Hand-over note: lifeguard equipment visit

The customer sells water-safety gear from a catalogue to beach services, harbours and fire brigades. They want a remote controlled water rescue buoy: a powered lifebuoy that a rescuer throws in, steers to a casualty and brings back with the person holding on. They plan 500 a year. It is mid-priced: buyers compare quotes, but a failure costs a life.

- Stowed within 1150 x 900 x 300 mm; at most 20 kg, for one person to carry and launch.
- 6 m/s empty; 1.5 m/s with an 80 kg casualty in tow; able to turn within about 3 m among swimmers.
- 21 minutes (0.35 h) at full throttle; recharged within 3 hours without being opened.
- Holds 14.5 kg, the lifebuoy test load, at any grab-line fitting without turning over. It must still bear that load with its hull pierced.
- 400 N snatch on a grab-line fitting; 400 N from a hand or knee on top, ashore.
- Survives a 30 g landing, either way up.
- Salt water and strong sun, -10 to 55 °C, IP68 for the electrics.
- No finger, a child's included, may reach anything that cuts (ISO 13857).
- Steered with the 2.4 GHz twin-stick transmitter they already stock, out to 1 km. Thrust stops within 1 s of a lost link.
- Easy to see at dusk.
- A beach workshop can change a drive with hand tools.

The maker has an assembly hall, a test tank, a small machine shop and a sewing room. It buys from the region's moulders of plastics, rubber and composites, foundries, sheet-metal and machining firms, rope makers, and electronics and cable assemblers.

**Design reasoning**

**What the water asks for**

The tow sets the thrust. I assume 0.15 m² of drag area for a clothed casualty and the buoy together. At 1.5 m/s that is 0.5 x 1000 x 1.5² x 0.15 = 169 N. The run out sets the jet speed, which must be well above 6 m/s. The other hard cases are the 30 g landing and a casualty's weight on one side.

**A U, open at the stern**

A closed ring 900 mm wide with 180 mm tubes leaves a 540 mm hole, which a tired swimmer must duck under to enter. A slim board 1150 mm long gives the casualty nothing to lie between. I choose a U, 1017 x 800 mm, with 440 mm between its legs. The casualty enters from behind and has a leg or a grab line on either side.

**Two jets instead of a rudder**

One central jet of 232 N at the same jet speed needs twice the flow, so an impeller of about 85 mm instead of 60. It would sit where the casualty comes in, and need a steering joint. Open propellers are simpler, but hair, rope and fingers reach them. So each leg ends in a jet pump, 310 mm from the centre line, and the difference in thrust steers.

Each pump moves an estimated 13.3 l/s through an outlet with the area of a 44 mm bore. The jet leaves at 8.75 m/s and gives 13.3 x 8.75 = 116 N at rest. At 1.5 m/s both together give 2 x 13.3 x 7.25 = 193 N, against the 169 N needed. At 6 m/s about 73 N is left. Astern I expect only about 12 N a side: enough to help a turn, weak as a brake.

**A motor that is allowed to get wet**

A dry motor needs a shaft seal running at 8000 rpm, and one worn lip drowns it. I use a brushless outrunner with a coated stator and let the water fill and cool it. It drives the impeller directly: 1.2 N m at 8000 rpm is 1.0 kW at the shaft, for 1.2 kW from the battery. The speed controller allows 2.4 N m for short peaks.

Two sealed stainless bearings with ceramic balls carry an 8 mm shaft in 316. A shoulder takes the thrust ahead and a collar the thrust astern. The 130 N design thrust is about a quarter of one bearing's static rating. Both bearings sit in one moulded carrier of PPS-GF40, which hardly swells in water and is reamed through in one pass. Duct and nozzle are PP-GF30 mouldings. The two impellers are investment cast in 316, one of each hand, because twisted blades with fine edges are slow to mill.

**Keeping fingers out**

A louvred stainless grate covers each intake. The smooth rotor can lies about 30 mm behind it; it doesn't cut, but at 8000 rpm it can hurt. Behind gaps of 7 mm ISO 13857 asks 40 mm for a child's finger, so the gaps are 5.8 mm, which need only 20. They cost about 3% of the thrust at rest. Ten vanes and a ring divide the outlet into slots 7.7 mm high, 43 mm behind the blades. The vanes also take the swirl out of the jet.

**A closed hull with bolted tails**

At 500 a year, rotational moulding in HDPE gives a seamless float from an affordable tool. Blow moulding needs a far dearer one, and laminated halves leave a long joint to seal. The hull wall is 3.5 mm. Its bay, battery pocket and blind insert bosses are moulded in, so a screw never opens the float.

The pumps need a flooded tunnel, which is hard to mould into a closed hull. Each tail is therefore its own 3 mm shell, sleeved 70 mm over the leg and held by eight M6 screws. At 30 g a tail weighs 720 N, about 200 mm behind the screws: 144 N m, or some 490 N on a screw. On a 12 mm bush in a 3 mm wall that is 490 / 36 = 14 MPa, against a yield near 23 at room temperature. At 55 °C HDPE keeps only about half of that, so the holes need larger bushes or a thicker wall. The bushes clamp steel on steel, so creep can't loosen the screws.

**Floating when holed, and staying upright**

Poured foam fills the bow, the legs and the tails round their tunnels: 970 g at 40 g/l is 24 litres. A closed-cell float fills the way by which the pump went in. Bay and hull are sealed from each other and each has its own vent. I estimate 22 kg of lift with the hull holed, and 19 kg with the bay flooded too.

A deep bow belly and shallow legs trim the buoy about 3 degrees by the stern. That puts the impeller axes some 40 mm under water, so the pumps need no priming.

**Energy in the middle**

Full throttle for 0.35 h takes 2400 x 0.35 = 840 Wh. Forty-eight cells, eight in series and six in parallel, hold 29.6 V x 30 Ah = 888 Wh; seven in series would hold 777. A pack in each leg would load the stern and double hatches and chargers. One pack stands low under the deck in a foam cradle.

A 4 mm aluminium plate holds it down and carries switch, fuses and control box. An upside-down landing presses 1240 N against the plate, about 77 MPa in bending at its weakest section, where 5052-H32 yields near 190.

A round ASA lid with twelve screws and an O-ring closes the bay. It lets the radio and satellite signals through.

**Leads and bought units**

Both drives draw 81 A. A 16 mm² pair leads from the pack: plus to a solid-state main switch, minus to a terminal post. A copper link feeds a 60 A fuse for each pump, and a 6 mm² pair with a signal lead runs through a straight conduit down each leg. The pump's lead lies in a loop, so its plug is coupled before the tail slides home.

Cells, motors, controllers, receiver, satellite module, sockets, lamp and vents are bought. The main board is our own: it mixes the sticks into two throttles, reads a gyro and watches the pack's temperature.

**Building and mending it**

The hull gets its tubes, inserts and foam, and is tested for leaks. Each pump is bolted up and tried on the bench, slid into its tail at a slant and screwed to the floor. The tail then goes onto its leg. Cradle, pack and the finished plate follow from above, then lid, bumper, lines and tape.

In service the grate comes off alone with four screws. A whole drive comes away with its tail: eight screws and one plug.

**Check against the brief**

- Size: met as drawn, 1017 x 805 x 260 mm, over nozzles, tail screws and button guard; the righting bag and fuller tails must still fit the limits.
- Mass: met on paper as drawn. The budget is 15 kg and my sum of the pieces nearer 17, before bag, fuller tails and larger pack; to be weighed.
- 6 m/s empty, 1.5 m/s in tow, 3 m turn: to be tested. The first needs a resistance under 73 N.
- 21 minutes at full throttle: just reached on paper by a new pack in mild weather, where 888 Wh less some 25 lost in the cells last 21.6 minutes; missed in frost and with aged cells, which give less; missed in heat. The pack warms by an estimated 22 K and the board eases the throttle from 70 °C, so a run that starts above about 48 °C is cut back. To start at 55 °C, the pack may warm by only 15 K: it needs cells of the same capacity with 40% less resistance, or eight in parallel. Only the latter, with 1184 Wh, also leave about a quarter for frost and age; they add mass and ask for a larger pocket and a stronger charging current.
- Recharge: 30 Ah at 15 A is 2 hours plus the final taper, through a socket outside; to be tested.
- 14.5 kg at a line fitting: met by estimate, with 12 degrees of tilt at the worst eye, which turns the buoy over at 18 kg.
- Pierced hull: lift met by estimate, 19 kg at worst; whether it stays upright with the load at a line fitting is to be tested.
- 400 N snatch: each eye has two M6 inserts; pull-out to be tested.
- 400 N on top: the lid sags an estimated 2.3 mm, with 2.9 mm to the screws below; to be tested. Hot ASA is softer, so the sag at 55 °C has to be worked out too, and the ribs stiffened if it uses up the gap.
- 30 g: the battery plate holds by calculation, the tails' screw holes only when cool; their sum must be repeated with the stronger holes for the heavier, fuller tails, and the plate's for the larger pack; the whole buoy is to be drop tested.
- IP68, salt water, sun and -10 to 55 °C: to be tested. The rotor's 430 stainless pits in sea water and needs a sealed coating. Inside the bay the control box is rated only IP67 and the fuses stand open, so both rely on the lid's seal.
- Fingers: met at both ends, by the distances of ISO 13857 for children. The blades lie 43 mm behind slots of 7.7 mm, which need 40; the rotor can lies about 30 mm behind gaps of 5.8 mm, which need 20.
- 1 km range and 1 s stop: to be tested. The receiver must match the stocked transmitter, whose protocol I have yet to ask the customer.
- Dusk: a bow lamp and reflective tape; to be tested.
- Changing a drive: met, with hand tools.
- Cost: not costed; quotes for moulds and bought units are needed before release.

Two weak spots remain. About 13 kg midway along both tails, or 10 kg on one, turns the buoy over; solid arms of this outline would gain little. A casualty leaning on a tail easily exceeds that, so the tails need more volume above the waterline; how much has to be worked out and tried in the tank. It must also land deck up: upside down it floats and bears a casualty, but can't drive or right itself. As it is thrown in, it needs a gas-filled righting bag, to be sized by trial; bag, tails and pack share the 3 kg left to the limit.

The model that follows has neither the bag nor the fuller tails, stronger screw holes, coated rotor and larger, cooler pack yet. I hold back its release for all five.

design.py (build123d, millimetres) builds the pieces and their assembly, and ends with product, the parts list, where each made piece names the folder of its shop programs. Its other words: bodies: what moves as one, the first standing still; joins: how the copies of a body hold; joints: a tree, each at 0 in the pose drawn; cables: drawn only; order: each copy with the way it comes from, and how far; show: about six seconds of the product at work; yearly: how many are made in a year; spec: the ratings, loads, sizes and flows of such a product; drives: what moves each axis; balances: it walks, flies, swims or balances. Part 1 of 3:

FILE: design.py
import functools
import math

from build123d import *

# The bow points to -y, and +x is the port side. The hand-held transmitter is a controller of its own, and is left out.

# ---- Hull: one closed rotational moulding
MID = 120  # widest line and mould parting
WALL, ROOTS, BOSS_GROWTH = 3.5, (0.9, 1.15, 1.55), 0.03  # the melt gathers on the inserts' pins, and fills the corners at their roots
LEG_X, LEG_END = 310, 130
LEG_HALF, LEG_UP, LEG_DOWN, LEG_FULL = 90, 72, 68, (2.8, 4.5)
# Sections from the stem round to the leg: outer x, y; inner x, y; top z; bottom z; fullness above and below
# A deep belly under the bow and shallow legs trim it by the stern
HULL_ROWS = [
    (0, -485, 0, -86, 176, 0, 3.2, 2.6),
    (125, -463, 56, -82, 177, 2, 3.2, 2.7),
    (236, -397, 110, -66, 185, 8, 3.3, 2.8),
    (317, -292, 156, -37, 200, 20, 3.3, 3.0),
    (368, -165, 190, 8, 205, 42, 3.0, 3.2),
    (390, -55, 207, 52, 202, 56, 2.8, 3.6),
    (398, 40, 216, 92, 197, 56, 2.8, 4.1),
    (LEG_X + LEG_HALF, LEG_END, LEG_X - LEG_HALF, LEG_END, MID + LEG_UP, MID - LEG_DOWN, *LEG_FULL),
]
DECK_Y, DECK_TOP, DECK_BLEND = -282, 252, 20
# Sections of the raised deck, from its top down: z, half width, front y, rear y
DECK_ROWS = [
    (DECK_TOP, 146, -424, -140), (250, 165, -434, -134), (246, 182, -442, -129), (238, 196, -448, -124),
    (225, 205, -453, -120), (204, 211, -459, -116), (175, 217, -465, -112), (135, 224, -473, -107),
]
SCOOP_AT, SCOOP_SIZE, SCOOP_TURN, SCOOP_BLEND = (294, -252, 206), (53, 102, 56), -14, 8
LAMP_Y, LAMP_Z, LAMP_BOSS = -466, 205, (66, 54)
STERN_Y, STERN_Z, STERN_BOSS, CHARGE_X, VENT_X = -104, 200, (88, 54), 16, -22
BOSS_DEPTH, BOSS_FLARE, BOSS_CORNER, BOSS_EDGE, BOSS_BLEND = 30, (20, 36), 12, 9, 6  # flare above, and beside and below
SPIGOT, SPIGOT_LEAD, SEAM_BEVEL, SPIGOT_FLARE = 70, 7, 4.5, 20
BULKHEAD = LEG_END + SPIGOT
TAPE_AT, TAPE_SIZE, TAPE_TURN, TAPE_T = (286, 34), (45, 162), -15, 0.4
EYES, EYE_PROUD = [(220, 78, 156), (62, -80, 138)], 1.2
EYE_PLATE, EYE_PITCH, EYE_BOW, EYE_WIRE = (60, 15, 3), 44, 8, 5  # low pad eyes, each on two inserts
FOAM_FRONT, BOW_FOAM = -40, -370  # the foam of the legs and of the bow rises freely to about here, and its crown is drawn flat

# ---- Bumper
BOW_Y = -119  # centre of the bow's arc
BUMPER_HALF, BUMPER_SPAN, BUMPER_BACK = 30, 48, 345
BUMPER_R, BUMPER_CROWN, BUMPER_LEAN = 378, 3, 1.5
BUMPER_RIBS, GROOVE_W, GROOVE_DEEP = 5, 3.5, 2.5
UNDER_HEAD = 4  # rubber and lid left under a screw's head

# ---- Tail of each leg: a foam-filled shell, with the pump in a flooded tunnel in its keel; y runs aft from the leg's end, z from the widest line
# At rest the buoy trims 3 degrees by the stern, with the impellers' axes 40 under water; they stay under with up to 15 kg on the hatch
# It turns over with 49 kg on the deck's aft edge, 30 on the hatch, 18 on a leg's line eye, 16 on both arms at the bulkheads, 13 midway along both tails or 10 along one
# A lifebuoy's 14.5 kg on a leg's line eye tilts it 12 degrees. It is launched deck up: upside down it floats and bears a casualty, but can't be driven
TAIL_WALL, TAIL_PLAY, TAIL_SEAM, TAIL_TRIM, TAIL_LEAD = 3, 1.5, 1, 20, 1  # the seam seals nothing, and lets the air out
TAIL_LENGTH, TAIL_EDGE, CAP_EDGE = 382, 16, 10
# Eight M6 screws hold a tail. Each draws a flanged bush onto its insert, steel on steel, and the tail's wall bears on the bushes
# A 30 g landing of its 2.4 kg gives 142 N m: 490 N on a bush, and 14 MPa in its hole against a yield of 23
TAIL_SCREW_YS, TAIL_SCREW_Z = (21, 49), 38
BUSH_D, BUSH_L, BUSH_BORE, BUSH_FLANGE, BUSH_HOLE = 12, 4, 7, (18, 1), 12.2
# y, half width, height above and below the widest line, fullness below. Its sides run straight past the screws as the keel deepens
TAIL_ROWS = [
    *[(y, LEG_HALF, LEG_UP, LEG_DOWN, LEG_FULL[1]) for y in (-TAIL_TRIM, 0)], (20, 90, 72, 72, 4.2), (40, 90, 72, 80.5, 3.7), (60, 90, 71.5, 91.5, 3.4),
    (80, 89.5, 71, 102.5, 3.8), (100, 89, 70, 112, 4.5), (122, 88.5, 69, 118, 5), (146, 88, 68, 120, 5), (174, 88, 68, 120, 5), (205, 88, 67.5, 120, 5),
    (240, 87.5, 66.5, 120, 5), (275, 86, 65, 120, 5), (310, 83, 62.5, 120, 4.8), (346, 77.5, 59, 119, 4.4), (TAIL_LENGTH, 69, 54, 116, 4),
]
GRATE_Y, GRATE_Z, GRATE_SIZE, GRATE_T, GRATE_SCREW, GRATE_HOLE = 185, -114, (126, 124, 8), 1.5, (55, 42), 5.5
DUCT_SCREW, DUCT_WASHER, GRATE_NOTCH = (GRATE_SCREW[0], 22), (15, 1.2), 17  # the pump's own screws; the grate lifts off past them
WINDOW, WINDOW_R = (88, 106), 8
LOUVRE, LOUVRE_RISE, LOUVRE_PITCH, LOUVRES = (39, 10), 45, (43, 13), (2, 8)  # gaps of 5.8, 30 from the rotor's can; ISO 13857 asks 20 behind 6 for children
FLOOD_Y, FLOOD_SLOT, FLOOD_PITCH, FLOOD_SLOTS = 300, (64, 8), 16, 6  # they fill and drain the tunnel
PUMP_TILT, TAIL_FOAM_Y = 8.5, SPIGOT + 1  # the pump slides down its tunnel at this slant, and is then lowered onto the floor
# The tunnel, round the duct and round the nozzle: y, half width, roof above the slanted pump's axis, corner radius
TUNNELS = [[(SPIGOT, 67.5, 51, 18), (266, 65.5, 51, 18)], [(265, 47, 47, 46), (300, 46, 46, 45), (329, 37, 37, 36), (TAIL_LENGTH, 36.5, 36.5, 35.5)]]
FLOAT_FRONT, FLOAT_STEP, FLOAT_REAR, FLOAT_FOOT, FLOAT_SQUEEZE = (79, 14), (170, 9), 226, -58, 0.5  # under its tongue lies the loop of the pump's lead
SHUT_OFF = 4  # the lean of the float's step, where its mould parts
FLOAT_CORNER = 28  # rounder than the tunnel's, so that the air gets past
M5_LOOSE, SCREW_SLOT = 6, 3  # holes and slots over the inserts leave room for the mouldings' shrinkage

# ---- Equipment bay and battery pocket, moulded into the deck; x and y from the deck's centre
LID_R, LID_T, LID_SKIN, LID_RIB, LID_RIB_DEEP, LID_RIB_R = 132, 7, 3.5, 2.1, 6, 102
LID_RIBS, LID_RIB_PITCH = 9, 18  # 400 N on a patch of 80 gives 18 MPa in the ribs, and 2.3 of sag
LEDGE_Z = DECK_TOP - LID_T
SEAL_BORE, SEAL_CORD, SEAL_GROOVE = 218, 4, (5.4, 3.1)
SEAL_PIPS, PIP_D, PIP_GAP = 24, 2.6, 3.5  # pairs of pips in the groove's walls pinch the ring, so that it stays in the lid
BAY_R, BAY_FLOOR, BAY_DRAFT, BAY_EDGE = 105, 20, 1, 5
POCKET, BENCH_Z, BENCH_EDGE = (116, 166, 24), 133, 5
HATCH_SCREWS, HATCH_SCREW_R = 12, 122
BUTTON_Y, BUTTON_D, BUTTON_L, BUTTON_HEAD = 87, 19, 24, (22, 2.3)
BUTTON_RIB = BUTTON_Y - 17  # the last cross rib leaves room for a 22 mm socket spanner on the button's nut
GUARD_D, GUARD_H, GUARD_BORE, GUARD_FLOOR = 30, 6.4, 23, 1  # the button lies 3 under the guard's rim, where no palm, arm or chest reaches it
GUARD_SEAL = (36, 2, 1.6)  # the rubber collar under it: diameter, free, squeezed
CAP_D, CAP_T, CAP_PEG = 15, 0.8, (3.08, 1.6)  # white caps, prised off to reach the hatch screws
WASHER_T, WASHER_SET = 3, 2.6  # sealing washers, free and squeezed; they reach past the insert onto the plastic
# Straight tubes lead from the bay to the pumps' sockets, the lamp, the charge socket and the bay's vent; every lead passes them with its plug or lug on
# Bay and hull are sealed from each other, and each has its own vent. Holed, the hull keeps 22 kg of lift; 19 with the bay flooded too
CONDUIT, GUIDE, VENT_TUBE, TUBE_PLAY = (28, 24), (25, 22), (16, 12), 0.1  # outside and bore
CONDUIT_ANGLE, CONDUIT_Z = 42, 157  # where a conduit leaves the bay's wall
SOCKET_X, SOCKET_FLANGE, SOCKET_SCREW = 336, (62, 6), 25
SOCKET_RING, RING_STRETCH = 44, 0.4  # the flange is screwed hard onto its inserts, and seals by an O-ring of the hatch seal's cord, stretched into its groove
SOCKET_H, PUMP_SOCKET_H, SOCKET_SHANK, SOCKET_THREAD, PLUG_THREAD, PUMP_PLUG_L = 16, 18, 11, 12, 10, 34
PUMP_LEAD, PUMP_LOOP_X, PUMP_LOOP_Y, LEAD_BEND = 12.5, 55, 250, 3.1  # two 6 mm2 cores and a signal lead in one jacket; bends in diameters
VENT_HOLE, FILL_HOLE, FILL_X = 10, 16, 266
# Two layers of 4 x 6 upright cells, 21.4 x 70.4 at a pitch of 23, and the protection board on edge behind them
BATTERY, BATTERY_H, CRADLE_FLOOR, CRADLE_H, PAD_T = (104, 154, 18), 149, 4, 107, 7
PAD, PAD_Y, PAD_WINDOW, STRAP = (104, 124, 22), -12, (84, 28, 3), (80, 24, 1.5)
PLUG_Y, PLUG, PLUG_DEEP, PLUG_H, PLUG_LEAD_Z, PLUG_BOSS = 62, (30, 16), 8, 34, 194, (54, 21, 4)
CHARGE_PLUG_X, CHARGE_PLUG, CHARGE_PLUG_H, CHARGE_CORE, CHARGE_PITCH = 26, (16, 8), 22, 3.6, 5  # two 2.5 mm2 cores
PLUG_GRIP = 0.04  # each plug is this much thicker than its socket in the pack
PLATE_R, PLATE_T, PLATE_SCREW, PLUG_WINDOW, PLUG_WINDOW_X, NOTCH_X, NOTCH_W = 97, 4, (79, 38), (58, 25, 4), 10, 85, 18
PILLAR_H, PILLAR_AF, PILLAR_STUD, PILLAR_TAP = 45, 10, 8, 10
PLATE_Z = BENCH_Z + PILLAR_H
PLATE_TOP = PLATE_Z + PLATE_T
FUSE_AT, SWITCH_AT, POST_AT = (37, 4), (37, 32), (-52, 32)  # the starboard fuse mirrors the port one
STUD_PITCH, STUD_Z, STUD_H, EAR_T, EAR_X, POST_EAR_X = 30, 20, 17, 6, 31, 17
FUSE_HOLDER, FUSE_SHROUD = (48, 22), (4, 38, 2, 30)  # shroud: from, to, wall, height
LINK_W, LINK_T, LINK_HOLE, LINK_CORNER, FUSE_T = 14, 2, 6.6, 3, 1
HEAVY_PALM, LIGHT_PALM, CONTROL_PALM, LUG_REACH, LUG_UP = 2, 1.2, 0.8, (23, 13), 15
HEAVY_BARREL, LIGHT_BARREL, BARREL_LIFT = 10, 7, 0.2

# ---- Control box, a stock enclosure; z from its underside
BOX_Y, BOX, BOX_H, BOX_WALL, BOX_POST = -46, (100, 68, 5), 40, 2.5, 9
BOX_SCREW, BOX_FOOT, MOUNT_H, GASKET_T, GASKET_SET = (44, 28), (33, 21.5), 8, 1.5, 1.2
M3_CLEAR, BOX_PILOT, GLAND_Y, GLAND_Z, GLAND_HOLE, GLAND_L, MOUNT_WASHER_T = 3.4, 12, 10, 14, 12.2, 22, 1.5
SUPPLY_CORE, GLAND_CORE_R = 2, 1.6  # the gland's insert seals each of the three cores in a hole of its own
BOX_SOCKET_H, ELBOW_DEEP, ELBOW_Z, ELBOW_ARM = 11, 5, 9, 18
BOARD, BOARD_T, BOARD_SCREW, BOARD_POST = (54, 52, 2), 1.6, (22.5, 21.5), 7
RECEIVER_AT, RECEIVER, GNSS_AT, GNSS = (-16, 2), (24, 43, 13), (16, 10), (28, 28, 10)
RECEIVER_PLUG, GNSS_PLUG = (-10, 21), (9, 21)

# ---- Jet pump; z runs aft from the carrier's flange
# At 8000 rpm it takes 1.2 N m and moves 13.3 litres a second: 116 N at rest, 91 N at 2 m/s, 34 N at 6.7 m/s, and about 12 N astern
PUMP_Y, PUMP_BOLT, FLANGE, FLANGE_T, DRAFT = 374, (55, 22), (126, 96, 20), 4, 1
DUCT_R, DUCT_WALL, PILOT_H, PILOT_PLAY = 41, 3, 3, 0.3
HOOD_R, HOOD_L, HOOD_EDGE, HOOD_DRAFT, BLEED_D, BLEED_Y = 44.5, 114, 9, 0.6, 2, -102  # the intake duct's inside, and the hole that lets its air out
# Its eight pads stand on the tail's floor, and leave the gasket 2 of its 3 mm; a screw's 1000 N is 10 MPa on the 103 mm2 of a pad
FOOT, FOOT_BOSS, FOOT_PAD, FOOT_SEAL = (124, 122, 8), (10, 15), (13, 2), 3
FOOT_GASKET, PAD_HOLE = (128, FOOT[1], 16), FOOT_PAD[0] - 1  # its holes stretch over the pads, and keep it on the duct
PUMP_Z = MID + GRATE_Z + TAIL_WALL + FOOT_PAD[1] + FLANGE[1] / 2
MOTOR_R, CUP_FRONT, WEB_HALF, MOTOR_SCREW_R, ESC_SCREW_R, ESC_L = 25, -14, 2, 15, 21, 24
ESC_PILOT = 3  # for 3.5 mm tapping screws in brittle, glass-filled PPS
NOSE_L, NOSE_WALL, NOSE_NECK, NOSE_TIP_R, NOSE_HOLE, NOSE_BORE = 85, 2.5, (16.3, 27), 15.7, 36, 31  # its tube takes the lead, and the plug, out through the duct
TUBE_R, TUBE_END = 10.5, 46
BEARING_D, BEARING_L, BEARING_FLANGE, BEARING_LIP, INNER_RING = 16, 5, 18, 1.1, 10.6  # F688; the jet's 130 N is a quarter of its static rating
BEARING_SEAT = BEARING_D - 0.02  # reamed to N7
STATOR_R, AIR_GAP, STACK, CAN, CAN_BORE, CAN_PRESS = 20.5, 0.5, (11, 41), (4, 52), 47, 0.06  # the press is over the crests of a knurl
PHASE_Y, PHASE_PITCH, PHASE_D = -16.5, 5.6, 4.4
PHASE_PLUG_W, PHASE_SLOT_W, PHASE_SOCKET = 7, 7.6, 10  # the speed controller pulls off the stator's plug, and lays bare collar, stator screws and front bearing
SHAFT_D, SHAFT_PLAY, SHAFT_ENDS, FLAT_R, THREAD_D, THREAD_FROM = 8, 0.04, (-12, 109), 3.4, 6, 97
SHOULDER_D, SHOULDER = 10.5, (TUBE_END + BEARING_LIP, 66)  # one end takes the thrust to the rear bearing, the other the impeller nut's 3 N m
UNDERCUT = (7.6, 1)  # at both ends of the shoulder
JOURNAL_D, WAIST, WAIST_RAMP = SHAFT_D - 0.02, (3, 41), 1  # the journals slide into the bearings by hand, so no force passes the balls; the waist between them is relieved
COLLAR_D, COLLAR_L, COLLAR_NOSE, END_PLAY = 16, 8, 1, 0.2
EDGE, BORE_LEAD, RELIEF_W, THREAD_DEEP = 0.5, 0.4, 2, 0.7  # chamfers, and the relief behind an M6 thread
COLLAR_Z = -WEB_HALF - BEARING_LIP - END_PLAY - COLLAR_NOSE - COLLAR_L / 2
HUB_FRONT, HUB_RECESS, HUB_THROAT = 47, (21, 55), (12.5, 7)
NECK_R, NECK_Z, COOLING_R, COOLING_D = 9, 70, 16, 5
PIN_Z, PIN_D, PIN_L, PIN_PRESS = 74.5, 3, 16, 0.04  # the cross pin takes torque only
IMPELLER_R, IMPELLER_Z, IMPELLER_L, IMPELLER_HUB, IMPELLER_SCREW_Z, TIP_GAP = 30, 79, 20, 8.5, 5, 0.7
BLADES, BLADE_START, BLADE_WRAP, BLADE_RISE, BLADE_ROOT, BLADE_TIP = 3, 10, 105, 15, (0.8, 3.8), (0.4, 2.2)  # 51 mm of pitch; thickness at the edges and in the middle
VANES, VANE_T, VANE_FRONT, OUTLET_R, OUTLET_Z, SPOUT_L, CONE_R, CONE_L = 10, (1, 1.7), 103, 27, 140, 11, 10, 6  # as much area as a 44 mm bore
RING_R, RING_T, RING_L = 18.5, (1.2, 1.6), 16  # guard ring: slots of 7.7, 43 from the blades; ISO 13857 asks 40 behind 8 for children
OUTLET_HOLE, OUTLET_BORE, GROMMET_LIP = 66, 59, 2  # a grommet in the tail steadies the nozzle

# ---- Heat-set inserts, by thread: moulded hole, length, depth of thread, pitch, chamfer of the nose, diameter over the knurl
# Each is drawn at the size of its hole, without the knurl that melts into the wall
# They are set hot after moulding, and not moulded in
INSERTS = {5: (7.4, 11, 9.5, 0.8, 2, 8), 6: (11.2, 16, 14, 1, 3, 12), 12: (17.2, 10, 10, 1.5, 1.5, 18), 20: (26.2, 12, 12, 1.5, 1.5, 27)}

SIDES = (1, -1)
UP, DOWN, AFT, AHEAD = (0, 0, 1), (0, 0, -1), (0, 1, 0), (0, -1, 0)
ON_FLOOR = (Align.CENTER, Align.CENTER, Align.MIN)


# ======== Outlines and places

def corners(x, y):
    return [(x, y), (-x, y), (-x, -y), (x, -y)]


def polar(r, angle):
    return r * math.cos(math.radians(angle)), r * math.sin(math.radians(angle))


def lean(height, angle=DRAFT):
    return height * math.tan(math.radians(angle))


def seat(origin, out):
    return Plane(origin, z_dir=out)


def profile(*points):
    """Half section (radius, z) of a round piece."""
    return Face(Wire.make_polygon([(r, 0, z) for r, z in points]))


def stepped(start, *steps, bore=0):
    """Half section of a stepped round piece: (diameter, up to z) for each step."""
    points, z = [(bore / 2, start)], start
    for d, end in steps:
        points += [(d / 2, z), (d / 2, end)]
        z = end
    return profile(*points, (bore / 2, z))


def hexagon(across_flats, z):
    return Face(Wire.make_polygon([(*polar(across_flats / math.sqrt(3), 60 * k), z) for k in range(6)]))


def pin(d, start, end, x=0, y=0):
    return Solid.make_cylinder(d / 2, end - start, Plane((x, y, start)))


def cored(d, mouth, floor, x=0, y=0):
    """A tapered hole for a tapping screw; d is its size half way down."""
    more = lean(abs(floor - mouth) / 2, 0.6)
    return Solid.make_cone(d / 2 + more, d / 2 - more, abs(floor - mouth), Plane((x, y, mouth), z_dir=UP if floor > mouth else DOWN))


def reamed(d, start, end):
    """Half section of a reamed bore with a lead-in at each end."""
    r, mouth = d / 2, d / 2 + BORE_LEAD
    return profile((0, start), (mouth, start), (r, start + BORE_LEAD), (r, end - BORE_LEAD), (mouth, end), (0, end))


def arch(points, start, end):
    return Edge.make_spline(points, [start, end], parameters=list(range(len(points))), scale=False)


def oval(centre, across, high, fullness, count=16, less=0, quarters=False):
    """Closed section of two arches, or four quarters, that meet at the widest line, drawn in by less all round. Fullness 2 is an ellipse, 6 nearly square."""
    centre, across, step, edges = Vector(centre), Vector(across), math.pi / count, []
    for way, rise, n in zip((1, -1), map(Vector, high), fullness):
        points = []
        for k in range(count + 1):
            c, s = math.cos(k * step), abs(math.sin(k * step))
            out = across * (c * abs(c) ** (n - 2) / across.length**2) + rise * (s ** (n - 1) / rise.length**2)
            points.append(centre + ((across * c + rise * s) * (abs(c) ** n + s**n) ** (-1 / n) - out.normalized() * less) * way)
        start, crown, half = rise * way * step, across * -way * step, count // 2
        edges += [arch(points[:half + 1], start, crown), arch(points[half:], crown, -start)] if quarters else [arch(points, start, -start)]
    return Wire(edges)


def leg_section(x, y, z, half=LEG_HALF, up=LEG_UP, down=LEG_DOWN, full=LEG_FULL[1], less=0):
    return oval((x, y, z), (half, 0, 0), ((0, 0, up), (0, 0, down)), (LEG_FULL[0], full), less=less)


def faired(rows):
    """A row midway between each two, on the smooth curve through them; the legs run out straight."""
    beyond = lambda end, last: (end[0], 2 * end[1] - last[1], end[2], 2 * end[3] - last[3], *end[4:])
    padded, out = [beyond(rows[0], rows[1]), *rows, beyond(rows[-1], rows[-2])], []
    for k, row in enumerate(rows[:-1]):
        out += [row, tuple((9 * (b + c) - a - d) / 16 for a, b, c, d in zip(*padded[k:k + 4]))]
    return out + rows[-1:]


def lofted(sections):
    solid = Solid.make_loft(sections)
    return solid if solid.volume > 0 else Solid(solid.wrapped.Reversed())


def inset(solid, depth, rows, count, ends):
    """The loft that lies one wall inside a lofted solid, between two end planes."""
    skins, sections = solid.faces().filter_by(GeomType.BSPLINE), []
    for i in range(rows + 1):
        edges = []
        for skin in skins:
            spots = (1e-4, *(k / count for k in range(count + 1)), 1 - 1e-4)
            points = [skin.position_at(u, i / rows) - skin.normal_at(u, i / rows) * depth for u in spots]
            if i in (0, rows):
                end = ends[i > 0]
                points = [p - end.z_dir * (p - end.origin).dot(end.z_dir) for p in points]
            ways = (points[0] - points[1]) * (1e4 / count), (points[-2] - points[-1]) * (1e4 / count)
            points = points[1:-1]
            if edges:
                points[0] = edges[-1] @ 1
            if len(edges) == len(skins) - 1:
                points[-1] = edges[0] @ 0
            edges.append(arch(points, *ways))
        sections.append(Wire(edges))
    return lofted(sections)


# ======== Hull. Each body is the outside; with a depth, it is the room that far inside

@functools.cache
def float_loft(depth=0):
    if depth:
        return inset(float_loft(), depth, 36, 12, [Plane.XZ.offset(-LEG_END)] * 2)
    rows = faired([(-r[0], r[1], -r[2], *r[3:]) for r in HULL_ROWS[:0:-1]] + HULL_ROWS)
    return lofted([oval(((xo + xi) / 2, (yo + yi) / 2, MID), ((xo - xi) / 2, (yo - yi) / 2, 0), ((0, 0, top - MID), (0, 0, MID - low)), n, quarters=True)
                   for xo, yo, xi, yi, top, low, *n in rows])


@functools.cache
def float_body(depth=0):
    """The U-shaped float; each leg ends in a bevel down to its spigot."""
    ends = float_loft(depth).faces().filter_by(Plane.XZ)
    return float_loft(depth).chamfer(SEAM_BEVEL + lean(depth, 26), None, [e for f in ends for e in f.edges()])


@functools.cache
def deck_body(depth=0):
    if depth:
        return inset(deck_body(), depth, 14, 12, [Plane.XY.offset(DECK_TOP - depth), Plane.XY.offset(DECK_ROWS[-1][0])])
    return lofted([oval((0, (y0 + y1) / 2, z), (half, 0, 0), [(0, (y1 - y0) / 2, 0)] * 2, (2, 2), 12) for z, half, y0, y1 in DECK_ROWS])


def scoop_body(side, depth):
    """The hollow in a shoulder."""
    a, b, c = (size + depth for size in SCOOP_SIZE)
    ball = Solid.make_sphere(1, Plane((0, 0, 0), x_dir=UP, z_dir=AFT))
    egg = ball.transform_geometry(Matrix([[a, 0, 0, 0], [0, b, 0, 0], [0, 0, c, 0], [0, 0, 0, 1]]))
    return Pos(side * SCOOP_AT[0], *SCOOP_AT[1:]) * Rot(0, 0, side * SCOOP_TURN) * egg


def boss_body(centre, out, size, depth):
    """A flat-faced blister on the deck's wall."""
    with BuildPart() as boss:
        for back in (depth, BOSS_DEPTH):
            above, beside = (lean(back, flare) - depth / math.cos(math.radians(flare)) for flare in BOSS_FLARE)
            with BuildSketch(Plane(Vector(centre) - Vector(out) * back + Vector(UP) * (above - beside) / 2, x_dir=(1, 0, 0), z_dir=out)):
                RectangleRounded(size[0] + 2 * beside, size[1] + above + beside, BOSS_CORNER + beside)
        loft(ruled=True)
        fillet(boss.faces().sort_by(Axis(centre, out))[-1].edges(), BOSS_EDGE - depth)
    return boss.part


def spigot_body(side, depth):
    """The end of a leg, which the tail slides over; it flares at its root, and its tip is a lead-in."""
    less, root, flare = TAIL_WALL + TAIL_PLAY + depth, LEG_END + 1 - lean(depth, SPIGOT_FLARE / 2), 7
    tip, lead = BULKHEAD - depth, SPIGOT_LEAD - depth / 2
    rows = (root - flare, lean(flare, SPIGOT_FLARE)), (root, 0), (tip - lead, 0), (tip, -lead)
    return Solid.make_loft([leg_section(side * LEG_X, y, MID, less=less - more) for y, more in rows], ruled=True)


def bay_r(z):
    return BAY_R - lean(LEDGE_Z - z, BAY_DRAFT)


def bay_body(depth):
    """Lid recess, round bay, and the battery pocket in the bay's floor."""
    ledge, bench, top, recess = LEDGE_Z - depth, BENCH_Z - depth, DECK_TOP - depth, LID_R + 1.5 + depth
    lead = 1 + 0.15 * depth
    recess_foot, bay_rim, bay_foot = (recess, ledge), (bay_r(ledge) + depth, ledge), (bay_r(bench) + depth, bench)
    with BuildPart() as bay:
        with BuildSketch(Plane.XZ) as half:
            Polygon((0, bench), bay_foot, bay_rim, recess_foot, (recess + 0.2, top - lead), (recess + lead + 1.2, top + 1), (0, top + 1), align=None)
            for corner, r in ((recess_foot, 1.5 + 1.05 * depth), (bay_rim, 2 if depth else WALL), (bay_foot, BAY_EDGE + depth)):
                fillet(half.vertices().sort_by_distance(corner)[0], r)
        revolve(axis=Axis.Z)
        with BuildSketch(Plane.XY.offset(bench)):
            RectangleRounded(POCKET[0] + 2 * depth, POCKET[1] + 2 * depth, POCKET[2] + depth)
        extrude(amount=BAY_FLOOR - BENCH_Z, taper=BAY_DRAFT)
        fillet(bay.faces().sort_by(Axis.Z)[0].edges(), BAY_EDGE + depth)
        fillet(bay.faces().filter_by(Plane.XY).sort_by(Axis.Z)[1].inner_wires()[0].edges(), BENCH_EDGE - 0.8 * depth)
    return Pos(0, DECK_Y) * bay.part


@functools.cache
def tail_loft(depth=0):
    if depth:
        return inset(tail_loft(), depth, 24, 24, [Plane.XZ.offset(TAIL_TRIM - depth), Plane.XZ.offset(depth - TAIL_LENGTH)])
    return lofted([leg_section(0, y, 0, *sizes) for y, *sizes in TAIL_ROWS])


def on_skin(solid, near):
    """A seat on the skin of a loft."""
    skin = solid.faces().filter_by(GeomType.BSPLINE).sort_by_distance(near)[0]
    spot = skin.closest_points(Vector(near))[0]
    return seat(spot, skin.normal_at(spot))


def eye_seat(*near):
    """A pad eye lies level along the float, on the faces of its two inserts."""
    middle = on_skin(float_loft(), near)
    along = Vector(UP).cross(middle.z_dir).normalized()
    a, b = (on_skin(float_loft(), middle.origin + along * s * EYE_PITCH / 2).origin for s in SIDES)
    along = (a - b).normalized()
    return Plane((a + b) / 2, x_dir=along, z_dir=middle.z_dir - along * middle.z_dir.dot(along)).offset(EYE_PROUD)


def bay_wall(x, z, side):
    return Vector(x, DECK_Y + side * math.sqrt(bay_r(z) ** 2 - x**2), z)


HATCH_SPOTS = [polar(HATCH_SCREW_R, 360 * (k + 0.5) / HATCH_SCREWS) for k in range(HATCH_SCREWS)]
HATCH_SEATS = [seat((x, DECK_Y + y, LEDGE_Z), UP) for x, y in HATCH_SPOTS]
PLATE_SEATS = [seat((x, DECK_Y + y, BENCH_Z), UP) for x, y in corners(*PLATE_SCREW)]
BUMPER_SPOTS = [(math.copysign(HULL_ROWS[abs(k)][0], k), HULL_ROWS[abs(k)][1]) for k in range(-2, 3)]
BUMPER_SEATS = [seat((x, y, MID), (x, y - BOW_Y, 0)) for x, y in BUMPER_SPOTS]
TAIL_HOLES = [on_skin(tail_loft(), (x, y, z)) for y in TAIL_SCREW_YS for x, z in corners(LEG_HALF, TAIL_SCREW_Z)]
TAIL_SEATS = [seat(p.offset(-BUSH_L).origin + Vector(s * LEG_X, LEG_END, MID), p.z_dir) for s in SIDES for p in TAIL_HOLES]
GRATE_SEATS, DUCT_SEATS = ([seat((x, GRATE_Y + y, GRATE_Z), DOWN) for x, y in corners(*at)] for at in (GRATE_SCREW, DUCT_SCREW))
EYE_PADS = [eye_seat(s * x, y, z) for s in SIDES for x, y, z in EYES]
EYE_SEATS = [seat(p.origin + p.x_dir * s * EYE_PITCH / 2, p.z_dir) for p in EYE_PADS for s in SIDES]
SOCKET_SEATS = [Plane((s * SOCKET_X, BULKHEAD, MID), x_dir=(-1, 0, 0), z_dir=AFT) for s in SIDES]
FLANGE_SEATS = [seat(p.origin + Vector(x, 0, z), AFT) for p in SOCKET_SEATS for x, z in corners(SOCKET_SCREW, SOCKET_SCREW)]
FILL_SEATS = [seat((s * FILL_X, BULKHEAD, MID), AFT) for s in SIDES]
LAMP_SEAT = seat((0, LAMP_Y, LAMP_Z), AHEAD)
CHARGE_SEAT = seat((CHARGE_X, STERN_Y, STERN_Z), AFT)
VENT_SEATS = [seat((VENT_X, STERN_Y, STERN_Z), AFT), seat((0, HULL_ROWS[0][3], MID), AFT)]  # the bay's vent and the hull's
HULL_SEATS = {5: HATCH_SEATS + PLATE_SEATS + BUMPER_SEATS + FLANGE_SEATS, 6: EYE_SEATS + TAIL_SEATS, 12: VENT_SEATS, 20: [LAMP_SEAT, CHARGE_SEAT]}
# Each tube: the face at its outer end, its mouth in the bay's wall, its outside and bore. Port, starboard, lamp, charge socket, vent
TUBES = [
    *[(p, bay_wall(s * polar(bay_r(CONDUIT_Z), CONDUIT_ANGLE)[0], CONDUIT_Z, 1), *CONDUIT) for s, p in zip(SIDES, SOCKET_SEATS)],
    (LAMP_SEAT.offset(-INSERTS[20][1]), bay_wall(0, LAMP_Z, -1), *GUIDE), (CHARGE_SEAT.offset(-INSERTS[20][1]), bay_wall(CHARGE_X, STERN_Z, 1), *GUIDE),
    (VENT_SEATS[0].offset(-INSERTS[12][1]), bay_wall(VENT_X, STERN_Z, 1), *VENT_TUBE),
]
TUBE_WAYS = [seat(face.origin, face.origin - mouth) for face, mouth, *_ in TUBES]
TUBE_LENGTHS = [round((face.origin - mouth).length) for face, mouth, *_ in TUBES]
SLANT = 12  # a slanted hole begins and ends this far from its wall
# Drilled after moulding: seat, diameter, from depth, to depth
HULL_HOLES = [
    *[(p, CONDUIT[0], at - SLANT, at + WALL + SLANT) for p, length in zip(TUBE_WAYS[:2], TUBE_LENGTHS) for at in (0, length - WALL)],
    *[(p, tube[2], -INSERTS[20][4], length + WALL) for p, tube, length in zip(TUBE_WAYS[2:], TUBES[2:], TUBE_LENGTHS[2:])],
    (VENT_SEATS[1], VENT_HOLE, INSERTS[12][1], INSERTS[12][1] + WALL + 4),
    *[(p, FILL_HOLE, 0, WALL + 3) for p in FILL_SEATS],
]


@functools.cache
def insert_room(thread, depth):
    """The moulded hole for an insert; with a depth, the boss that grows round it."""
    d, length, _, _, nose, _ = INSERTS[thread]
    grown = (1 + BOSS_GROWTH) * depth
    r, foot, lead = d / 2 + grown, -length - grown, nose + 0.6 * grown
    with BuildPart() as room:
        with BuildSketch(Plane.XZ):
            Polygon((0, 1), (0, foot), (r - lead, foot), (r, foot + lead), (r - 0.06 * depth, 1), align=None)
        revolve(axis=Axis.Z)
    return room.part


@functools.cache
def hull_body(depth=0):
    with BuildPart() as body:
        add(float_body(depth))
        add(deck_body(depth))
        fillet(new_edges(float_body(depth), deck_body(depth), combined=body.part), DECK_BLEND + depth)
        plain, scoops = body.part, [scoop_body(s, depth) for s in SIDES]
        add(scoops, mode=Mode.SUBTRACT)
        fillet(new_edges(plain, *scoops, combined=body.part), SCOOP_BLEND - depth)
        for place in (((0, LAMP_Y, LAMP_Z), AHEAD, LAMP_BOSS), ((0, STERN_Y, STERN_Z), AFT, STERN_BOSS)):
            plain, boss = body.part, boss_body(*place, depth)
            add(boss)
            fillet(new_edges(plain, boss, combined=body.part), BOSS_BLEND + depth)
        for s in SIDES:
            add(spigot_body(s, depth))
        add(bay_body(depth), mode=Mode.SUBTRACT)
        for root, group in zip(ROOTS, (HATCH_SEATS, HULL_SEATS[12] + HULL_SEATS[20], FLANGE_SEATS + PLATE_SEATS + BUMPER_SEATS + HULL_SEATS[6])):
            plain, rooms = body.part, [p * insert_room(thread, depth) for thread, seats in HULL_SEATS.items() for p in seats if p in group]
            add(rooms, mode=Mode.SUBTRACT)
            if depth:
                chamfer(new_edges(plain, *rooms, combined=body.part), root)
    return body.part


def make_hull():
    with BuildPart() as hull:
        add(hull_body())
        add(hull_body(WALL), mode=Mode.SUBTRACT)
        add([p * pin(d, -end, 1 - start) for p, d, start, end in HULL_HOLES], mode=Mode.SUBTRACT)
    return hull.part


def make_tube(k):
    """One of the five tubes; both its ends are trimmed flush."""
    face, _, outside, bore = TUBES[k]
    with BuildPart() as tube:
        with BuildSketch(TUBE_WAYS[k].offset(SLANT)):
            Circle((outside - TUBE_PLAY) / 2)
            Circle(bore / 2, mode=Mode.SUBTRACT)
        extrude(amount=-TUBE_LENGTHS[k] - 2 * SLANT)
        split(bisect_by=face, keep=Keep.BOTTOM)
        add(bay_body(0), mode=Mode.SUBTRACT)
    return tube.part


def make_leg_foam(side):
    with BuildPart() as foam:
        with Locations((side * LEG_X, FOAM_FRONT, MID)):
            Box(LEG_X * 1.5, 2 * BULKHEAD, 3 * MID, align=(Align.CENTER, Align.MIN, Align.CENTER))
        add(hull_body(WALL), mode=Mode.INTERSECT)
        add(TUBE_WAYS[side < 0] * pin(CONDUIT[0] - TUBE_PLAY, -TUBE_LENGTHS[0], SLANT), mode=Mode.SUBTRACT)
    return foam.part


def make_bow_foam():
    """It backs the stem against knocks, and holds the bow up if the hull is holed."""
    with BuildPart() as foam:
        with Locations((0, BOW_FOAM, MID)):
            Box(3 * LEG_X, LEG_X, 3 * MID, align=(Align.CENTER, Align.MAX, Align.CENTER))
        add(hull_body(WALL), mode=Mode.INTERSECT)
        add(TUBE_WAYS[2] * pin(GUIDE[0] - TUBE_PLAY, -TUBE_LENGTHS[2] - SLANT, 0), mode=Mode.SUBTRACT)
    return foam.part


def make_reflector(side):
    with BuildPart() as tape:
        with BuildSketch(Plane.XY.offset(MID + 40)):
            with Locations((side * TAPE_AT[0], TAPE_AT[1])):
                RectangleRounded(*TAPE_SIZE, 3, rotation=side * TAPE_TURN)
        extrude(amount=MID)
        add(Pos(0, 0, TAPE_T) * float_loft(), mode=Mode.INTERSECT)
        add(float_loft(), mode=Mode.SUBTRACT)
    return tape.part


def bumper_r(z):
    """The bumper's face, z from its middle."""
    return BUMPER_R - BUMPER_CROWN * (z / BUMPER_HALF) ** 2 - BUMPER_LEAN * z / BUMPER_HALF


def make_bumper():
    """Ribbed rubber strip; its origin is the centre of the bow's arc."""
    to_bumper, pitch = Pos(0, -BOW_Y, -MID), 2 * BUMPER_HALF / BUMPER_RIBS
    with BuildPart() as bumper:
        with BuildSketch(Plane.XZ.rotated((0, 0, -90 - BUMPER_SPAN))) as section:
            with BuildLine():
                face = ThreePointArc(*[(bumper_r(z), z) for z in (-BUMPER_HALF, 0, BUMPER_HALF)])
                Polyline(face @ 1, (BUMPER_BACK, BUMPER_HALF), (BUMPER_BACK, -BUMPER_HALF), face @ 0)
            make_face()
            chamfer(section.vertices().sort_by(Axis.X)[-2:], 1.5)
            with Locations(*[(bumper_r(z), z) for z in (pitch * k - BUMPER_HALF for k in range(1, BUMPER_RIBS))]):
                SlotOverall(2 * GROOVE_DEEP, GROOVE_W, mode=Mode.SUBTRACT)
        revolve(axis=Axis.Z, revolution_arc=2 * BUMPER_SPAN)
        add(to_bumper * float_loft(), mode=Mode.SUBTRACT)
        add([to_bumper * (p * pin(5.5, -2, UNDER_HEAD + 1)) for p in BUMPER_SEATS], mode=Mode.SUBTRACT)
        add([to_bumper * (p * pin(10, UNDER_HEAD, 20)) for p in BUMPER_SEATS], mode=Mode.SUBTRACT)
    return bumper.part


# ======== Tail, its foam and float, and the intake grate

@functools.cache
def tail_body(depth=0):
    """The tail as moulded, with the cap that is trimmed off its front."""
    half, floor = GRATE_SIZE[1] / 2 + 1 + lean(depth, 15), GRATE_Z + depth
    with BuildPart() as body:
        add(tail_loft(depth))
        fillet(body.faces().filter_by(Plane.XZ).sort_by(Axis.Y)[-1].edges(), TAIL_EDGE - depth)
        fillet(body.faces().filter_by(Plane.XZ).sort_by(Axis.Y)[0].edges(), CAP_EDGE - depth)
        with BuildSketch(Plane.YZ):
            with Locations((GRATE_Y, floor)):
                Trapezoid(2 * (half + lean(10, 60)), 10, 30, align=(Align.CENTER, Align.MAX))
        extrude(amount=LEG_HALF + 1, both=True, mode=Mode.SUBTRACT)
    return body.part


FLOOD_SPOTS = [(FLOOD_PITCH * (k - (FLOOD_SLOTS - 1) / 2), FLOOD_Y) for k in range(FLOOD_SLOTS)]
OUTLET_SEAT = seat((0, TAIL_LENGTH, PUMP_Z - MID), AFT)


def make_tail():
    with BuildPart() as tail:
        add(tail_body())
        add(tail_body(TAIL_WALL), mode=Mode.SUBTRACT)
        split(bisect_by=Plane((0, TAIL_SEAM, 0), z_dir=AFT))
        chamfer(tail.faces().filter_by(Plane.XZ).sort_by(Axis.Y)[0].inner_wires()[0].edges(), TAIL_LEAD)
        with BuildSketch(Plane.XY.offset(GRATE_Z - 1)):
            with Locations((0, GRATE_Y)):
                RectangleRounded(*WINDOW, WINDOW_R)
        extrude(amount=TAIL_WALL + 6, mode=Mode.SUBTRACT)
        with BuildSketch(Plane.XY.offset(GRATE_Z + 2)):
            with Locations(*FLOOD_SPOTS):
                SlotOverall(*FLOOD_SLOT, rotation=90)
        extrude(amount=-10, mode=Mode.SUBTRACT)
        add(OUTLET_SEAT * pin(OUTLET_HOLE, -TAIL_WALL - 2, 1), mode=Mode.SUBTRACT)
        add([p * pin(BUSH_HOLE, -TAIL_WALL - 2, 1) for p in TAIL_HOLES], mode=Mode.SUBTRACT)
        add([p * pin(M5_LOOSE, -TAIL_WALL - 2, 1) for p in GRATE_SEATS + DUCT_SEATS], mode=Mode.SUBTRACT)
    return tail.part


def tunnel_body(rows, more=0):
    """A length of the pump's tunnel; it is open down to the tail's floor."""
    with BuildPart() as tunnel:
        for y, half, roof, r in rows:
            with BuildSketch(Plane.XZ.offset(-y)):
                with Locations((0, PUMP_Z - MID + lean(TAIL_LENGTH - y, PUMP_TILT) + roof + more)):
                    RectangleRounded(2 * (half + more), 2 * MID, r + more, align=(Align.CENTER, Align.MAX))
        loft(ruled=True)
    return tunnel.part


def make_tail_foam():
    """It holds the arm up under a casualty. It is poured round waxed dummies of the pump and the float."""
    with BuildPart() as foam:
        add(tail_body(TAIL_WALL))
        split(bisect_by=Plane((0, TAIL_FOAM_Y, 0), z_dir=AFT))
        for rows in TUNNELS:
            add(tunnel_body(rows), mode=Mode.SUBTRACT)
    return foam.part


# The float's underside (y, z), from the tip of its tongue to its feet; and its saddle, which lies on the intake duct
FLOAT_UNDER = [FLOAT_FRONT, FLOAT_STEP, (FLOAT_STEP[0] + lean(FLOAT_STEP[1] - FLOAT_FOOT, SHUT_OFF), FLOAT_FOOT), (FLOAT_REAR, FLOAT_FOOT)]
SADDLE_D = 2 * (HOOD_R + DUCT_WALL - FLOAT_SQUEEZE)


def make_tail_float():
    """Closed-cell wedge, pushed in over the pump to fill the way that this came in by."""
    half = TUNNELS[0][-1][1] + 2 * FLOAT_SQUEEZE
    with BuildPart() as block:
        with BuildSketch(Plane.YZ):
            Polygon(*FLOAT_UNDER, (FLOAT_REAR - lean(LEG_UP - FLOAT_FOOT), LEG_UP), (FLOAT_FRONT[0] + lean(LEG_UP - FLOAT_FRONT[1]), LEG_UP), align=None)
        extrude(amount=LEG_HALF, both=True)
        with BuildSketch(Plane.XZ):
            with Locations((0, FLOAT_FOOT - 1)):
                Trapezoid(2 * half, MID, 90 - DRAFT, align=(Align.CENTER, Align.MIN))
        extrude(amount=-TAIL_LENGTH, mode=Mode.INTERSECT)
        add(tunnel_body([(y, wide + 1, roof, FLOAT_CORNER) for y, wide, roof, _ in TUNNELS[0]], FLOAT_SQUEEZE), mode=Mode.INTERSECT)
        add(OUTLET_SEAT * pin(SADDLE_D, -TAIL_LENGTH, 0), mode=Mode.SUBTRACT)
    return block.part


def make_intake_grate():
    """The louvres rise aft: they scoop the water in, and going astern they throw it forward."""
    width, length = LOUVRE
    with BuildPart() as grate:
        with BuildSketch():
            RectangleRounded(*GRATE_SIZE)
            with GridLocations(*LOUVRE_PITCH, *LOUVRES):
                Rectangle(width, length, mode=Mode.SUBTRACT)
            with Locations(*corners(*GRATE_SCREW)):
                Circle(GRATE_HOLE / 2, mode=Mode.SUBTRACT)
            with Locations(*corners(DUCT_SCREW[0] + GRATE_NOTCH / 2, DUCT_SCREW[1])):
                SlotCenterToCenter(GRATE_NOTCH, GRATE_NOTCH, mode=Mode.SUBTRACT)
        extrude(amount=GRATE_T)
        with BuildPart(mode=Mode.PRIVATE) as louvre:
            with BuildSketch(Plane.YZ):
                with Locations((-length / 2, GRATE_T / 2)):
                    Rectangle(length, GRATE_T, rotation=LOUVRE_RISE, align=(Align.MIN, Align.CENTER))
                    Rectangle(lean(GRATE_T, LOUVRE_RISE / 2), GRATE_T)
            extrude(amount=width / 2, both=True)
        with GridLocations(*LOUVRE_PITCH, *LOUVRES):
            add(louvre.part)
    return grate.part


# ======== Jet pump

def flange_outline(plane):
    with BuildSketch(plane) as outline:
        RectangleRounded(*FLANGE)
    return outline.sketch


def bolt_holes():
    return [pin(5.5, -2 * FLANGE_T, 3 * FLANGE_T, x, y) for x, y in corners(*PUMP_BOLT)]


PILOT_R = DUCT_R + DUCT_WALL
SOCKET_R, SOCKET_DEEP = PILOT_R + PILOT_PLAY, PILOT_H + 0.2
CORED_BORE = (15.4, 14.5)  # the bearing tube as moulded, front and rear; it is reamed through


@functools.cache
def carrier_arm():
    """A faired arm from the motor's cup to the ring."""
    with BuildPart() as arm:
        with BuildSketch(Plane.XZ):
            Polygon((MOTOR_R - 1.5, -11), (DUCT_R + 1, -2), (DUCT_R + 1, 6), (MOTOR_R - 1.5, 1.4), align=None)
        extrude(amount=2, both=True)
        with BuildSketch(Plane.YZ):
            Polygon((0.7, -12), (1.8, 0), (0.9, 7), (-0.9, 7), (-1.8, 0), (-0.7, -12), align=None)
        extrude(amount=PILOT_R, mode=Mode.INTERSECT)
    return arm.part


def make_motor_carrier(bored=True):
    rear, cup = FLANGE_T + PILOT_H, MOTOR_R - DUCT_WALL
    with BuildPart() as carrier:
        extrude(flange_outline(Plane.XY), FLANGE_T, taper=DRAFT)
        revolve(profile((0, -PILOT_H), (PILOT_R - 0.4, -PILOT_H), (PILOT_R - 0.05, 0.4 - PILOT_H), (PILOT_R, 0), (PILOT_R, FLANGE_T),
                        (PILOT_R - 0.05, rear - 0.4), (PILOT_R - 0.4, rear), (0, rear)), Axis.Z)
        revolve(profile((0, -PILOT_H), (DUCT_R + 1.4, -PILOT_H), (DUCT_R - 0.1, 0), (DUCT_R + 0.05, rear), (0, rear)), Axis.Z, mode=Mode.SUBTRACT)
        # Cup, web and bearing tube
        revolve(profile((0, -WEB_HALF), (cup, -WEB_HALF), (cup + 0.25, CUP_FRONT), (MOTOR_R - 0.25, CUP_FRONT), (MOTOR_R, 0), (MOTOR_R - 0.05, WEB_HALF),
                        (TUBE_R, WEB_HALF), (TUBE_R - 0.45, TUBE_END), (0, TUBE_END)), Axis.Z)
        with PolarLocations(0, 4, 45):
            add(carrier_arm())
        with BuildSketch(Plane.XY.offset(-WEB_HALF)):
            with PolarLocations(ESC_SCREW_R, 2):
                Circle(3.5)
        extrude(amount=CUP_FRONT + WEB_HALF, taper=DRAFT)
        add([cored(ESC_PILOT, CUP_FRONT, -WEB_HALF, s * ESC_SCREW_R) for s in SIDES], mode=Mode.SUBTRACT)
        # Notches let the cooling water in, and the key reach the collar
        with BuildSketch(Plane.XZ):
            Polygon((-4, CUP_FRONT), (4, CUP_FRONT), (3.5, -WEB_HALF - 1), (-3.5, -WEB_HALF - 1), align=None)
        extrude(amount=MOTOR_R + 1, both=True, mode=Mode.SUBTRACT)
        with BuildSketch(Plane.XY.offset(-WEB_HALF)):
            with Locations((0, PHASE_Y)):
                SlotCenterToCenter(2 * PHASE_PITCH, PHASE_SLOT_W)
        extrude(amount=2 * WEB_HALF, taper=DRAFT, mode=Mode.SUBTRACT)
        add([pin(4.5, -WEB_HALF, WEB_HALF, *polar(MOTOR_SCREW_R, 45 + 90 * k)) for k in range(4)] + bolt_holes(), mode=Mode.SUBTRACT)
        if bored:
            revolve(reamed(BEARING_SEAT, -WEB_HALF, TUBE_END), Axis.Z, mode=Mode.SUBTRACT)
        else:
            revolve(profile((0, -WEB_HALF), (CORED_BORE[0] / 2, -WEB_HALF), (CORED_BORE[1] / 2, TUBE_END), (0, TUBE_END)), Axis.Z, mode=Mode.SUBTRACT)
    return carrier.part


FOOT_Z, FLANGE_FRONT = -FLANGE[1] / 2, Plane((0, -FLANGE_T, 0), x_dir=(1, 0, 0), z_dir=(0, 1, -lean(1, HOOD_DRAFT)))
FOOT_SPOTS = [(x, y + GRATE_Y + LEG_END - PUMP_Y) for x, y in corners(*GRATE_SCREW) + corners(*DUCT_SCREW)]
NOSE_SEAT = Plane((0, -HOOD_L - DUCT_WALL, 0), x_dir=(1, 0, 0), z_dir=(0, -1, lean(1, HOOD_DRAFT)))


def hood_body(wall):
    """The hood that leads the water from the grate to the pump: its room, or with a wall its outside."""
    r, foot, top = HOOD_R + wall, FOOT_Z - (0 if wall else 1), HOOD_R + 2 * DUCT_WALL
    front, rear = -HOOD_L - wall, wall / 2 - FLANGE_T
    with BuildPart() as hood:
        with BuildSketch(Plane.XZ):
            with BuildLine():
                roof = CenterArc((0, 0), r, HOOD_DRAFT, 180 - 2 * HOOD_DRAFT)
                half = (roof @ 0).X + lean((roof @ 0).Y - foot, HOOD_DRAFT)
                Polyline(roof @ 1, (-half, foot), (half, foot), roof @ 0)
            make_face()
        extrude(amount=2 * HOOD_L)
        with BuildSketch(Plane.YZ):
            Polygon(*[(y + s * lean(z, HOOD_DRAFT), z) for y, s, z in ((front, 1, foot - 1), (rear, -1, foot - 1), (rear, -1, top), (front, 1, top))], align=None)
        extrude(amount=2 * r, both=True, mode=Mode.INTERSECT)
        fillet(hood.faces().sort_by(Axis.Y)[0].edges().sort_by(Axis.Z)[1:], HOOD_EDGE + wall)
    return hood.part


def make_intake_duct():
    """It stands on the tail's floor, over the grate; y runs aft and z up, from the middle of its flange."""
    with BuildPart() as duct:
        extrude(flange_outline(Plane.XZ.offset(FLANGE_T + 1)), -FLANGE_T - 1, taper=DRAFT)
        split(bisect_by=FLANGE_FRONT)
        with BuildPart(mode=Mode.PRIVATE) as foot:
            with BuildSketch(Plane.XY.offset(FOOT_Z)):
                with Locations((0, (FOOT[2] - FOOT[1]) / 2)):
                    RectangleRounded(FOOT[0], FOOT[1] + FOOT[2], FOOT[2])
            extrude(amount=DUCT_WALL, taper=DRAFT)
            split(bisect_by=FLANGE_FRONT, keep=Keep.BOTTOM)
        add([foot.part, hood_body(DUCT_WALL).split(FLANGE_FRONT, Keep.BOTTOM)])
        for d, high in (FOOT_BOSS, (FOOT_PAD[0], -FOOT_PAD[1])):
            with BuildSketch(Plane.XY.offset(FOOT_Z)):
                with Locations(*FOOT_SPOTS):
                    Circle(d / 2)
            extrude(amount=high, taper=DRAFT)
        add(hood_body(0), mode=Mode.SUBTRACT)
        add([cored(4, FOOT_Z - FOOT_PAD[1], FOOT_Z + FOOT_BOSS[1], x, y) for x, y in FOOT_SPOTS], mode=Mode.SUBTRACT)
        revolve(profile((0, -FLANGE_T - 2), (SOCKET_R - 0.08, -FLANGE_T - 2), (SOCKET_R, -0.4), (SOCKET_R + 0.3, 0), (0, 0)).rotate(Axis.X, -90), Axis.Y, mode=Mode.SUBTRACT)
        add([Rot(-90, 0, 0) * hole for hole in bolt_holes()], mode=Mode.SUBTRACT)
        add([NOSE_SEAT * pin(NOSE_HOLE, -DUCT_WALL - 1, 1), pin(BLEED_D, HOOD_R - 1, HOOD_R + DUCT_WALL + 1, 0, BLEED_Y)], mode=Mode.SUBTRACT)
    return duct.part

DUCT_WINDOW, DUCT_WINDOW_Y = (2 * HOOD_R + 1, HOOD_L - FLANGE_T, HOOD_EDGE / 3), -(HOOD_L + FLANGE_T) / 2


def make_duct_gasket():
    with BuildPart() as gasket:
        with BuildSketch():
            with Locations((0, -FOOT[1] / 2)):
                RectangleRounded(*FOOT_GASKET)
            with Locations((0, DUCT_WINDOW_Y)):
                RectangleRounded(*DUCT_WINDOW, mode=Mode.SUBTRACT)
            with Locations(*FOOT_SPOTS):
                Circle(PAD_HOLE / 2, mode=Mode.SUBTRACT)
        extrude(amount=FOOT_SEAL)
    return gasket.part


# The nozzle's passage (radius, z): round the motor, over the impeller, and through the vanes
THROAT = [
    (DUCT_R, FLANGE_T + SOCKET_DEEP), (DUCT_R - 0.8, CAN[1] - 4), (IMPELLER_R + TIP_GAP + 0.25, IMPELLER_Z - 1),
    (IMPELLER_R + TIP_GAP, IMPELLER_Z + IMPELLER_L), (OUTLET_R + 0.2, OUTLET_Z - SPOUT_L), (OUTLET_R, OUTLET_Z),
]


def make_jet_nozzle():
    floor, cone_front = THROAT[0][1], IMPELLER_Z + IMPELLER_L + 2
    outside = [(r + DUCT_WALL, z) for r, z in THROAT[:0:-1]]
    with BuildPart() as nozzle:
        extrude(flange_outline(Plane.XY.offset(FLANGE_T)), FLANGE_T, taper=DRAFT)
        add(pin(2 * SOCKET_R + 2, FLANGE_T, 2 * FLANGE_T), mode=Mode.SUBTRACT)
        revolve(profile((SOCKET_R + 0.3, FLANGE_T), (SOCKET_R, FLANGE_T + 0.4), (SOCKET_R - 0.05, floor), *THROAT, *outside, (PILOT_R, 13),
                        (PILOT_R + 2.4, 9.5), (PILOT_R + 2.5, 2 * FLANGE_T), (PILOT_R + 2.5, FLANGE_T)), Axis.Z)
        # Vanes take the swirl out of the jet; with the ring they keep fingers off the impeller
        with BuildPart(mode=Mode.PRIVATE) as vane:
            with BuildSketch(Plane.YZ):
                Polygon(*[(s * t / 2, z) for s, t, z in ((1, VANE_T[0], VANE_FRONT), (1, VANE_T[1], OUTLET_Z), (-1, VANE_T[1], OUTLET_Z), (-1, VANE_T[0], VANE_FRONT))], align=None)
            extrude(amount=DUCT_R)
            revolve(profile((NECK_R - 1, VANE_FRONT), *[(r + 1, z) for r, z in THROAT[3:]], (NECK_R - 1, OUTLET_Z)), Axis.Z, mode=Mode.INTERSECT)
        with PolarLocations(0, VANES):
            add(vane.part)
        revolve(profile(*[(RING_R + s * RING_T[k] / 2, OUTLET_Z - RING_L * (1 - k)) for s, k in ((-1, 0), (1, 0), (1, 1), (-1, 1))]), Axis.Z)
        # Tail cone, hollow for the impeller's nut
        with BuildSketch(Plane.XZ):
            with BuildLine():
                Polyline((0, OUTLET_Z + CONE_L - 2.5), (6.2, OUTLET_Z - 0.5), (6.9, cone_front), (NECK_R - 0.4, cone_front), (CONE_R, OUTLET_Z))
                RadiusArc((CONE_R, OUTLET_Z), (0, OUTLET_Z + CONE_L), -14)
                Line((0, OUTLET_Z + CONE_L), (0, OUTLET_Z + CONE_L - 2.5))
            make_face()
        revolve(axis=Axis.Z)
        add(bolt_holes(), mode=Mode.SUBTRACT)
    return nozzle.part


def nose_body(depth=0):
    """The nose cone and its tube, without holes; with a depth, the room inside. The tube points to +z."""
    shoulder, neck = (MOTOR_R - 0.2 - depth, 5 - depth / 5), (NOSE_NECK[0] - depth, NOSE_NECK[1] - depth / 5)
    with BuildPart() as nose:
        with BuildSketch(Plane.XZ) as half:
            Polygon((0, 0), (MOTOR_R - depth, 0), shoulder, neck, (NOSE_TIP_R - depth, NOSE_L), (0, NOSE_L), align=None)
            for corner, r in ((shoulder, 12 - depth), (neck, 12 + depth)):
                fillet(half.vertices().sort_by_distance(corner)[0], r)
        revolve(axis=Axis.Z)
        with BuildSketch(Plane.XY.offset(0 if depth else UNDER_HEAD)):
            with PolarLocations(ESC_SCREW_R + 6, 2):
                SlotCenterToCenter(12, 7.2 + 1.7 * depth)
        extrude(amount=NOSE_NECK[1], taper=-DRAFT, mode=Mode.SUBTRACT)
    return nose.part


def make_nose_cone():
    with BuildPart() as nose:
        add(nose_body())
        chamfer(nose.faces().sort_by(Axis.Z)[-1].edges(), 1)
        add(nose_body(NOSE_WALL), mode=Mode.SUBTRACT)
        add([pin(3.8, 0, UNDER_HEAD, s * ESC_SCREW_R) for s in SIDES], mode=Mode.SUBTRACT)
    return nose.part


def blade_line(t):
    """Angle and height of a blade's middle, from its leading edge (0) to its trailing edge (1)."""
    return BLADE_START + BLADE_WRAP * t, (IMPELLER_L - BLADE_RISE) / 2 + BLADE_RISE * (0.8 * t + 0.2 * t * t)


def make_impeller(hand, bored=True):
    """hand 1 is right-handed, -1 its mirror image. The blades are elliptic foils, fine at both edges, since the pump also runs astern."""
    sections = []
    for along, swell in (polar(1, step) for step in range(0, 181, 15)):
        angle, z = blade_line((1 - along) / 2)
        root, tip = ((edge + (middle - edge) * swell) / 2 for edge, middle in (BLADE_ROOT, BLADE_TIP))
        sections.append(Wire.make_polygon([(*polar(r, angle), z + dz) for r, dz in ((IMPELLER_HUB - 1, -root), (IMPELLER_R, -tip), (IMPELLER_R, tip), (IMPELLER_HUB - 1, root))]))
    with BuildPart() as impeller:
        Cylinder(IMPELLER_HUB, IMPELLER_L, align=ON_FLOOR)
        with PolarLocations(0, BLADES):
            add(lofted(sections))
        if hand < 0:
            mirror(about=Plane.YZ, mode=Mode.REPLACE)
        if bored:
            revolve(reamed(SHAFT_D, 0, IMPELLER_L), Axis.Z, mode=Mode.SUBTRACT)
            add(set_screw_hole(IMPELLER_SCREW_Z, IMPELLER_HUB), mode=Mode.SUBTRACT)
    return impeller.part


def set_screw_hole(z, r):
    return seat((0, 0, z), AFT) * pin(4, 0, r + 1)


def pin_hole():
    return PIN_SEAT * pin(PIN_D, -NECK_R - 1, NECK_R + 1)


PIN_SEAT = seat((0, 0, PIN_Z), AFT)
SET_SCREW_ZS = (COLLAR_Z, IMPELLER_Z + IMPELLER_SCREW_Z)
SHAFT_FLATS = [(z - 3, z + 3) for z in SET_SCREW_ZS]


JOURNAL_FRONT = -WEB_HALF - BEARING_LIP - END_PLAY
WAIST_LINE = [((SHAFT_D + EDGE) / 2, WAIST[0] - WAIST_RAMP), (UNDERCUT[0] / 2, WAIST[0] + WAIST_RAMP), (UNDERCUT[0] / 2, WAIST[1] - WAIST_RAMP), ((SHAFT_D + EDGE) / 2, WAIST[1] + WAIST_RAMP)]


def make_pump_shaft():
    """Ground at two short journals for the bearings; collar, hub and impeller slide on ends that are a little thinner."""
    r, (front, rear), tip, root = (SHAFT_D - SHAFT_PLAY) / 2, SHAFT_ENDS, THREAD_D / 2, THREAD_D / 2 - THREAD_DEEP
    with BuildPart() as shaft:
        revolve(profile((0, front), (r - EDGE, front), (r, front + EDGE), (r, THREAD_FROM - EDGE), (r - EDGE, THREAD_FROM), (root, THREAD_FROM), (root, THREAD_FROM + RELIEF_W),
                        (tip, THREAD_FROM + RELIEF_W), (tip, rear - THREAD_DEEP), (root, rear), (0, rear)), Axis.Z)
        revolve(stepped(JOURNAL_FRONT, (JOURNAL_D, SHOULDER[0]), (SHOULDER_D, SHOULDER[1])), Axis.Z)
        revolve(profile(*WAIST_LINE), Axis.Z, mode=Mode.SUBTRACT)
        for start in (SHOULDER[0] - UNDERCUT[1], SHOULDER[1]):
            revolve(stepped(start, (SHOULDER_D, start + UNDERCUT[1]), bore=UNDERCUT[0]), Axis.Z, mode=Mode.SUBTRACT)
        for start, end in SHAFT_FLATS:
            with Locations((0, FLAT_R, start)):
                Box(SHAFT_D, 2, end - start, align=(Align.CENTER, Align.MIN, Align.MIN), mode=Mode.SUBTRACT)
        add(pin_hole(), mode=Mode.SUBTRACT)
    return shaft.part
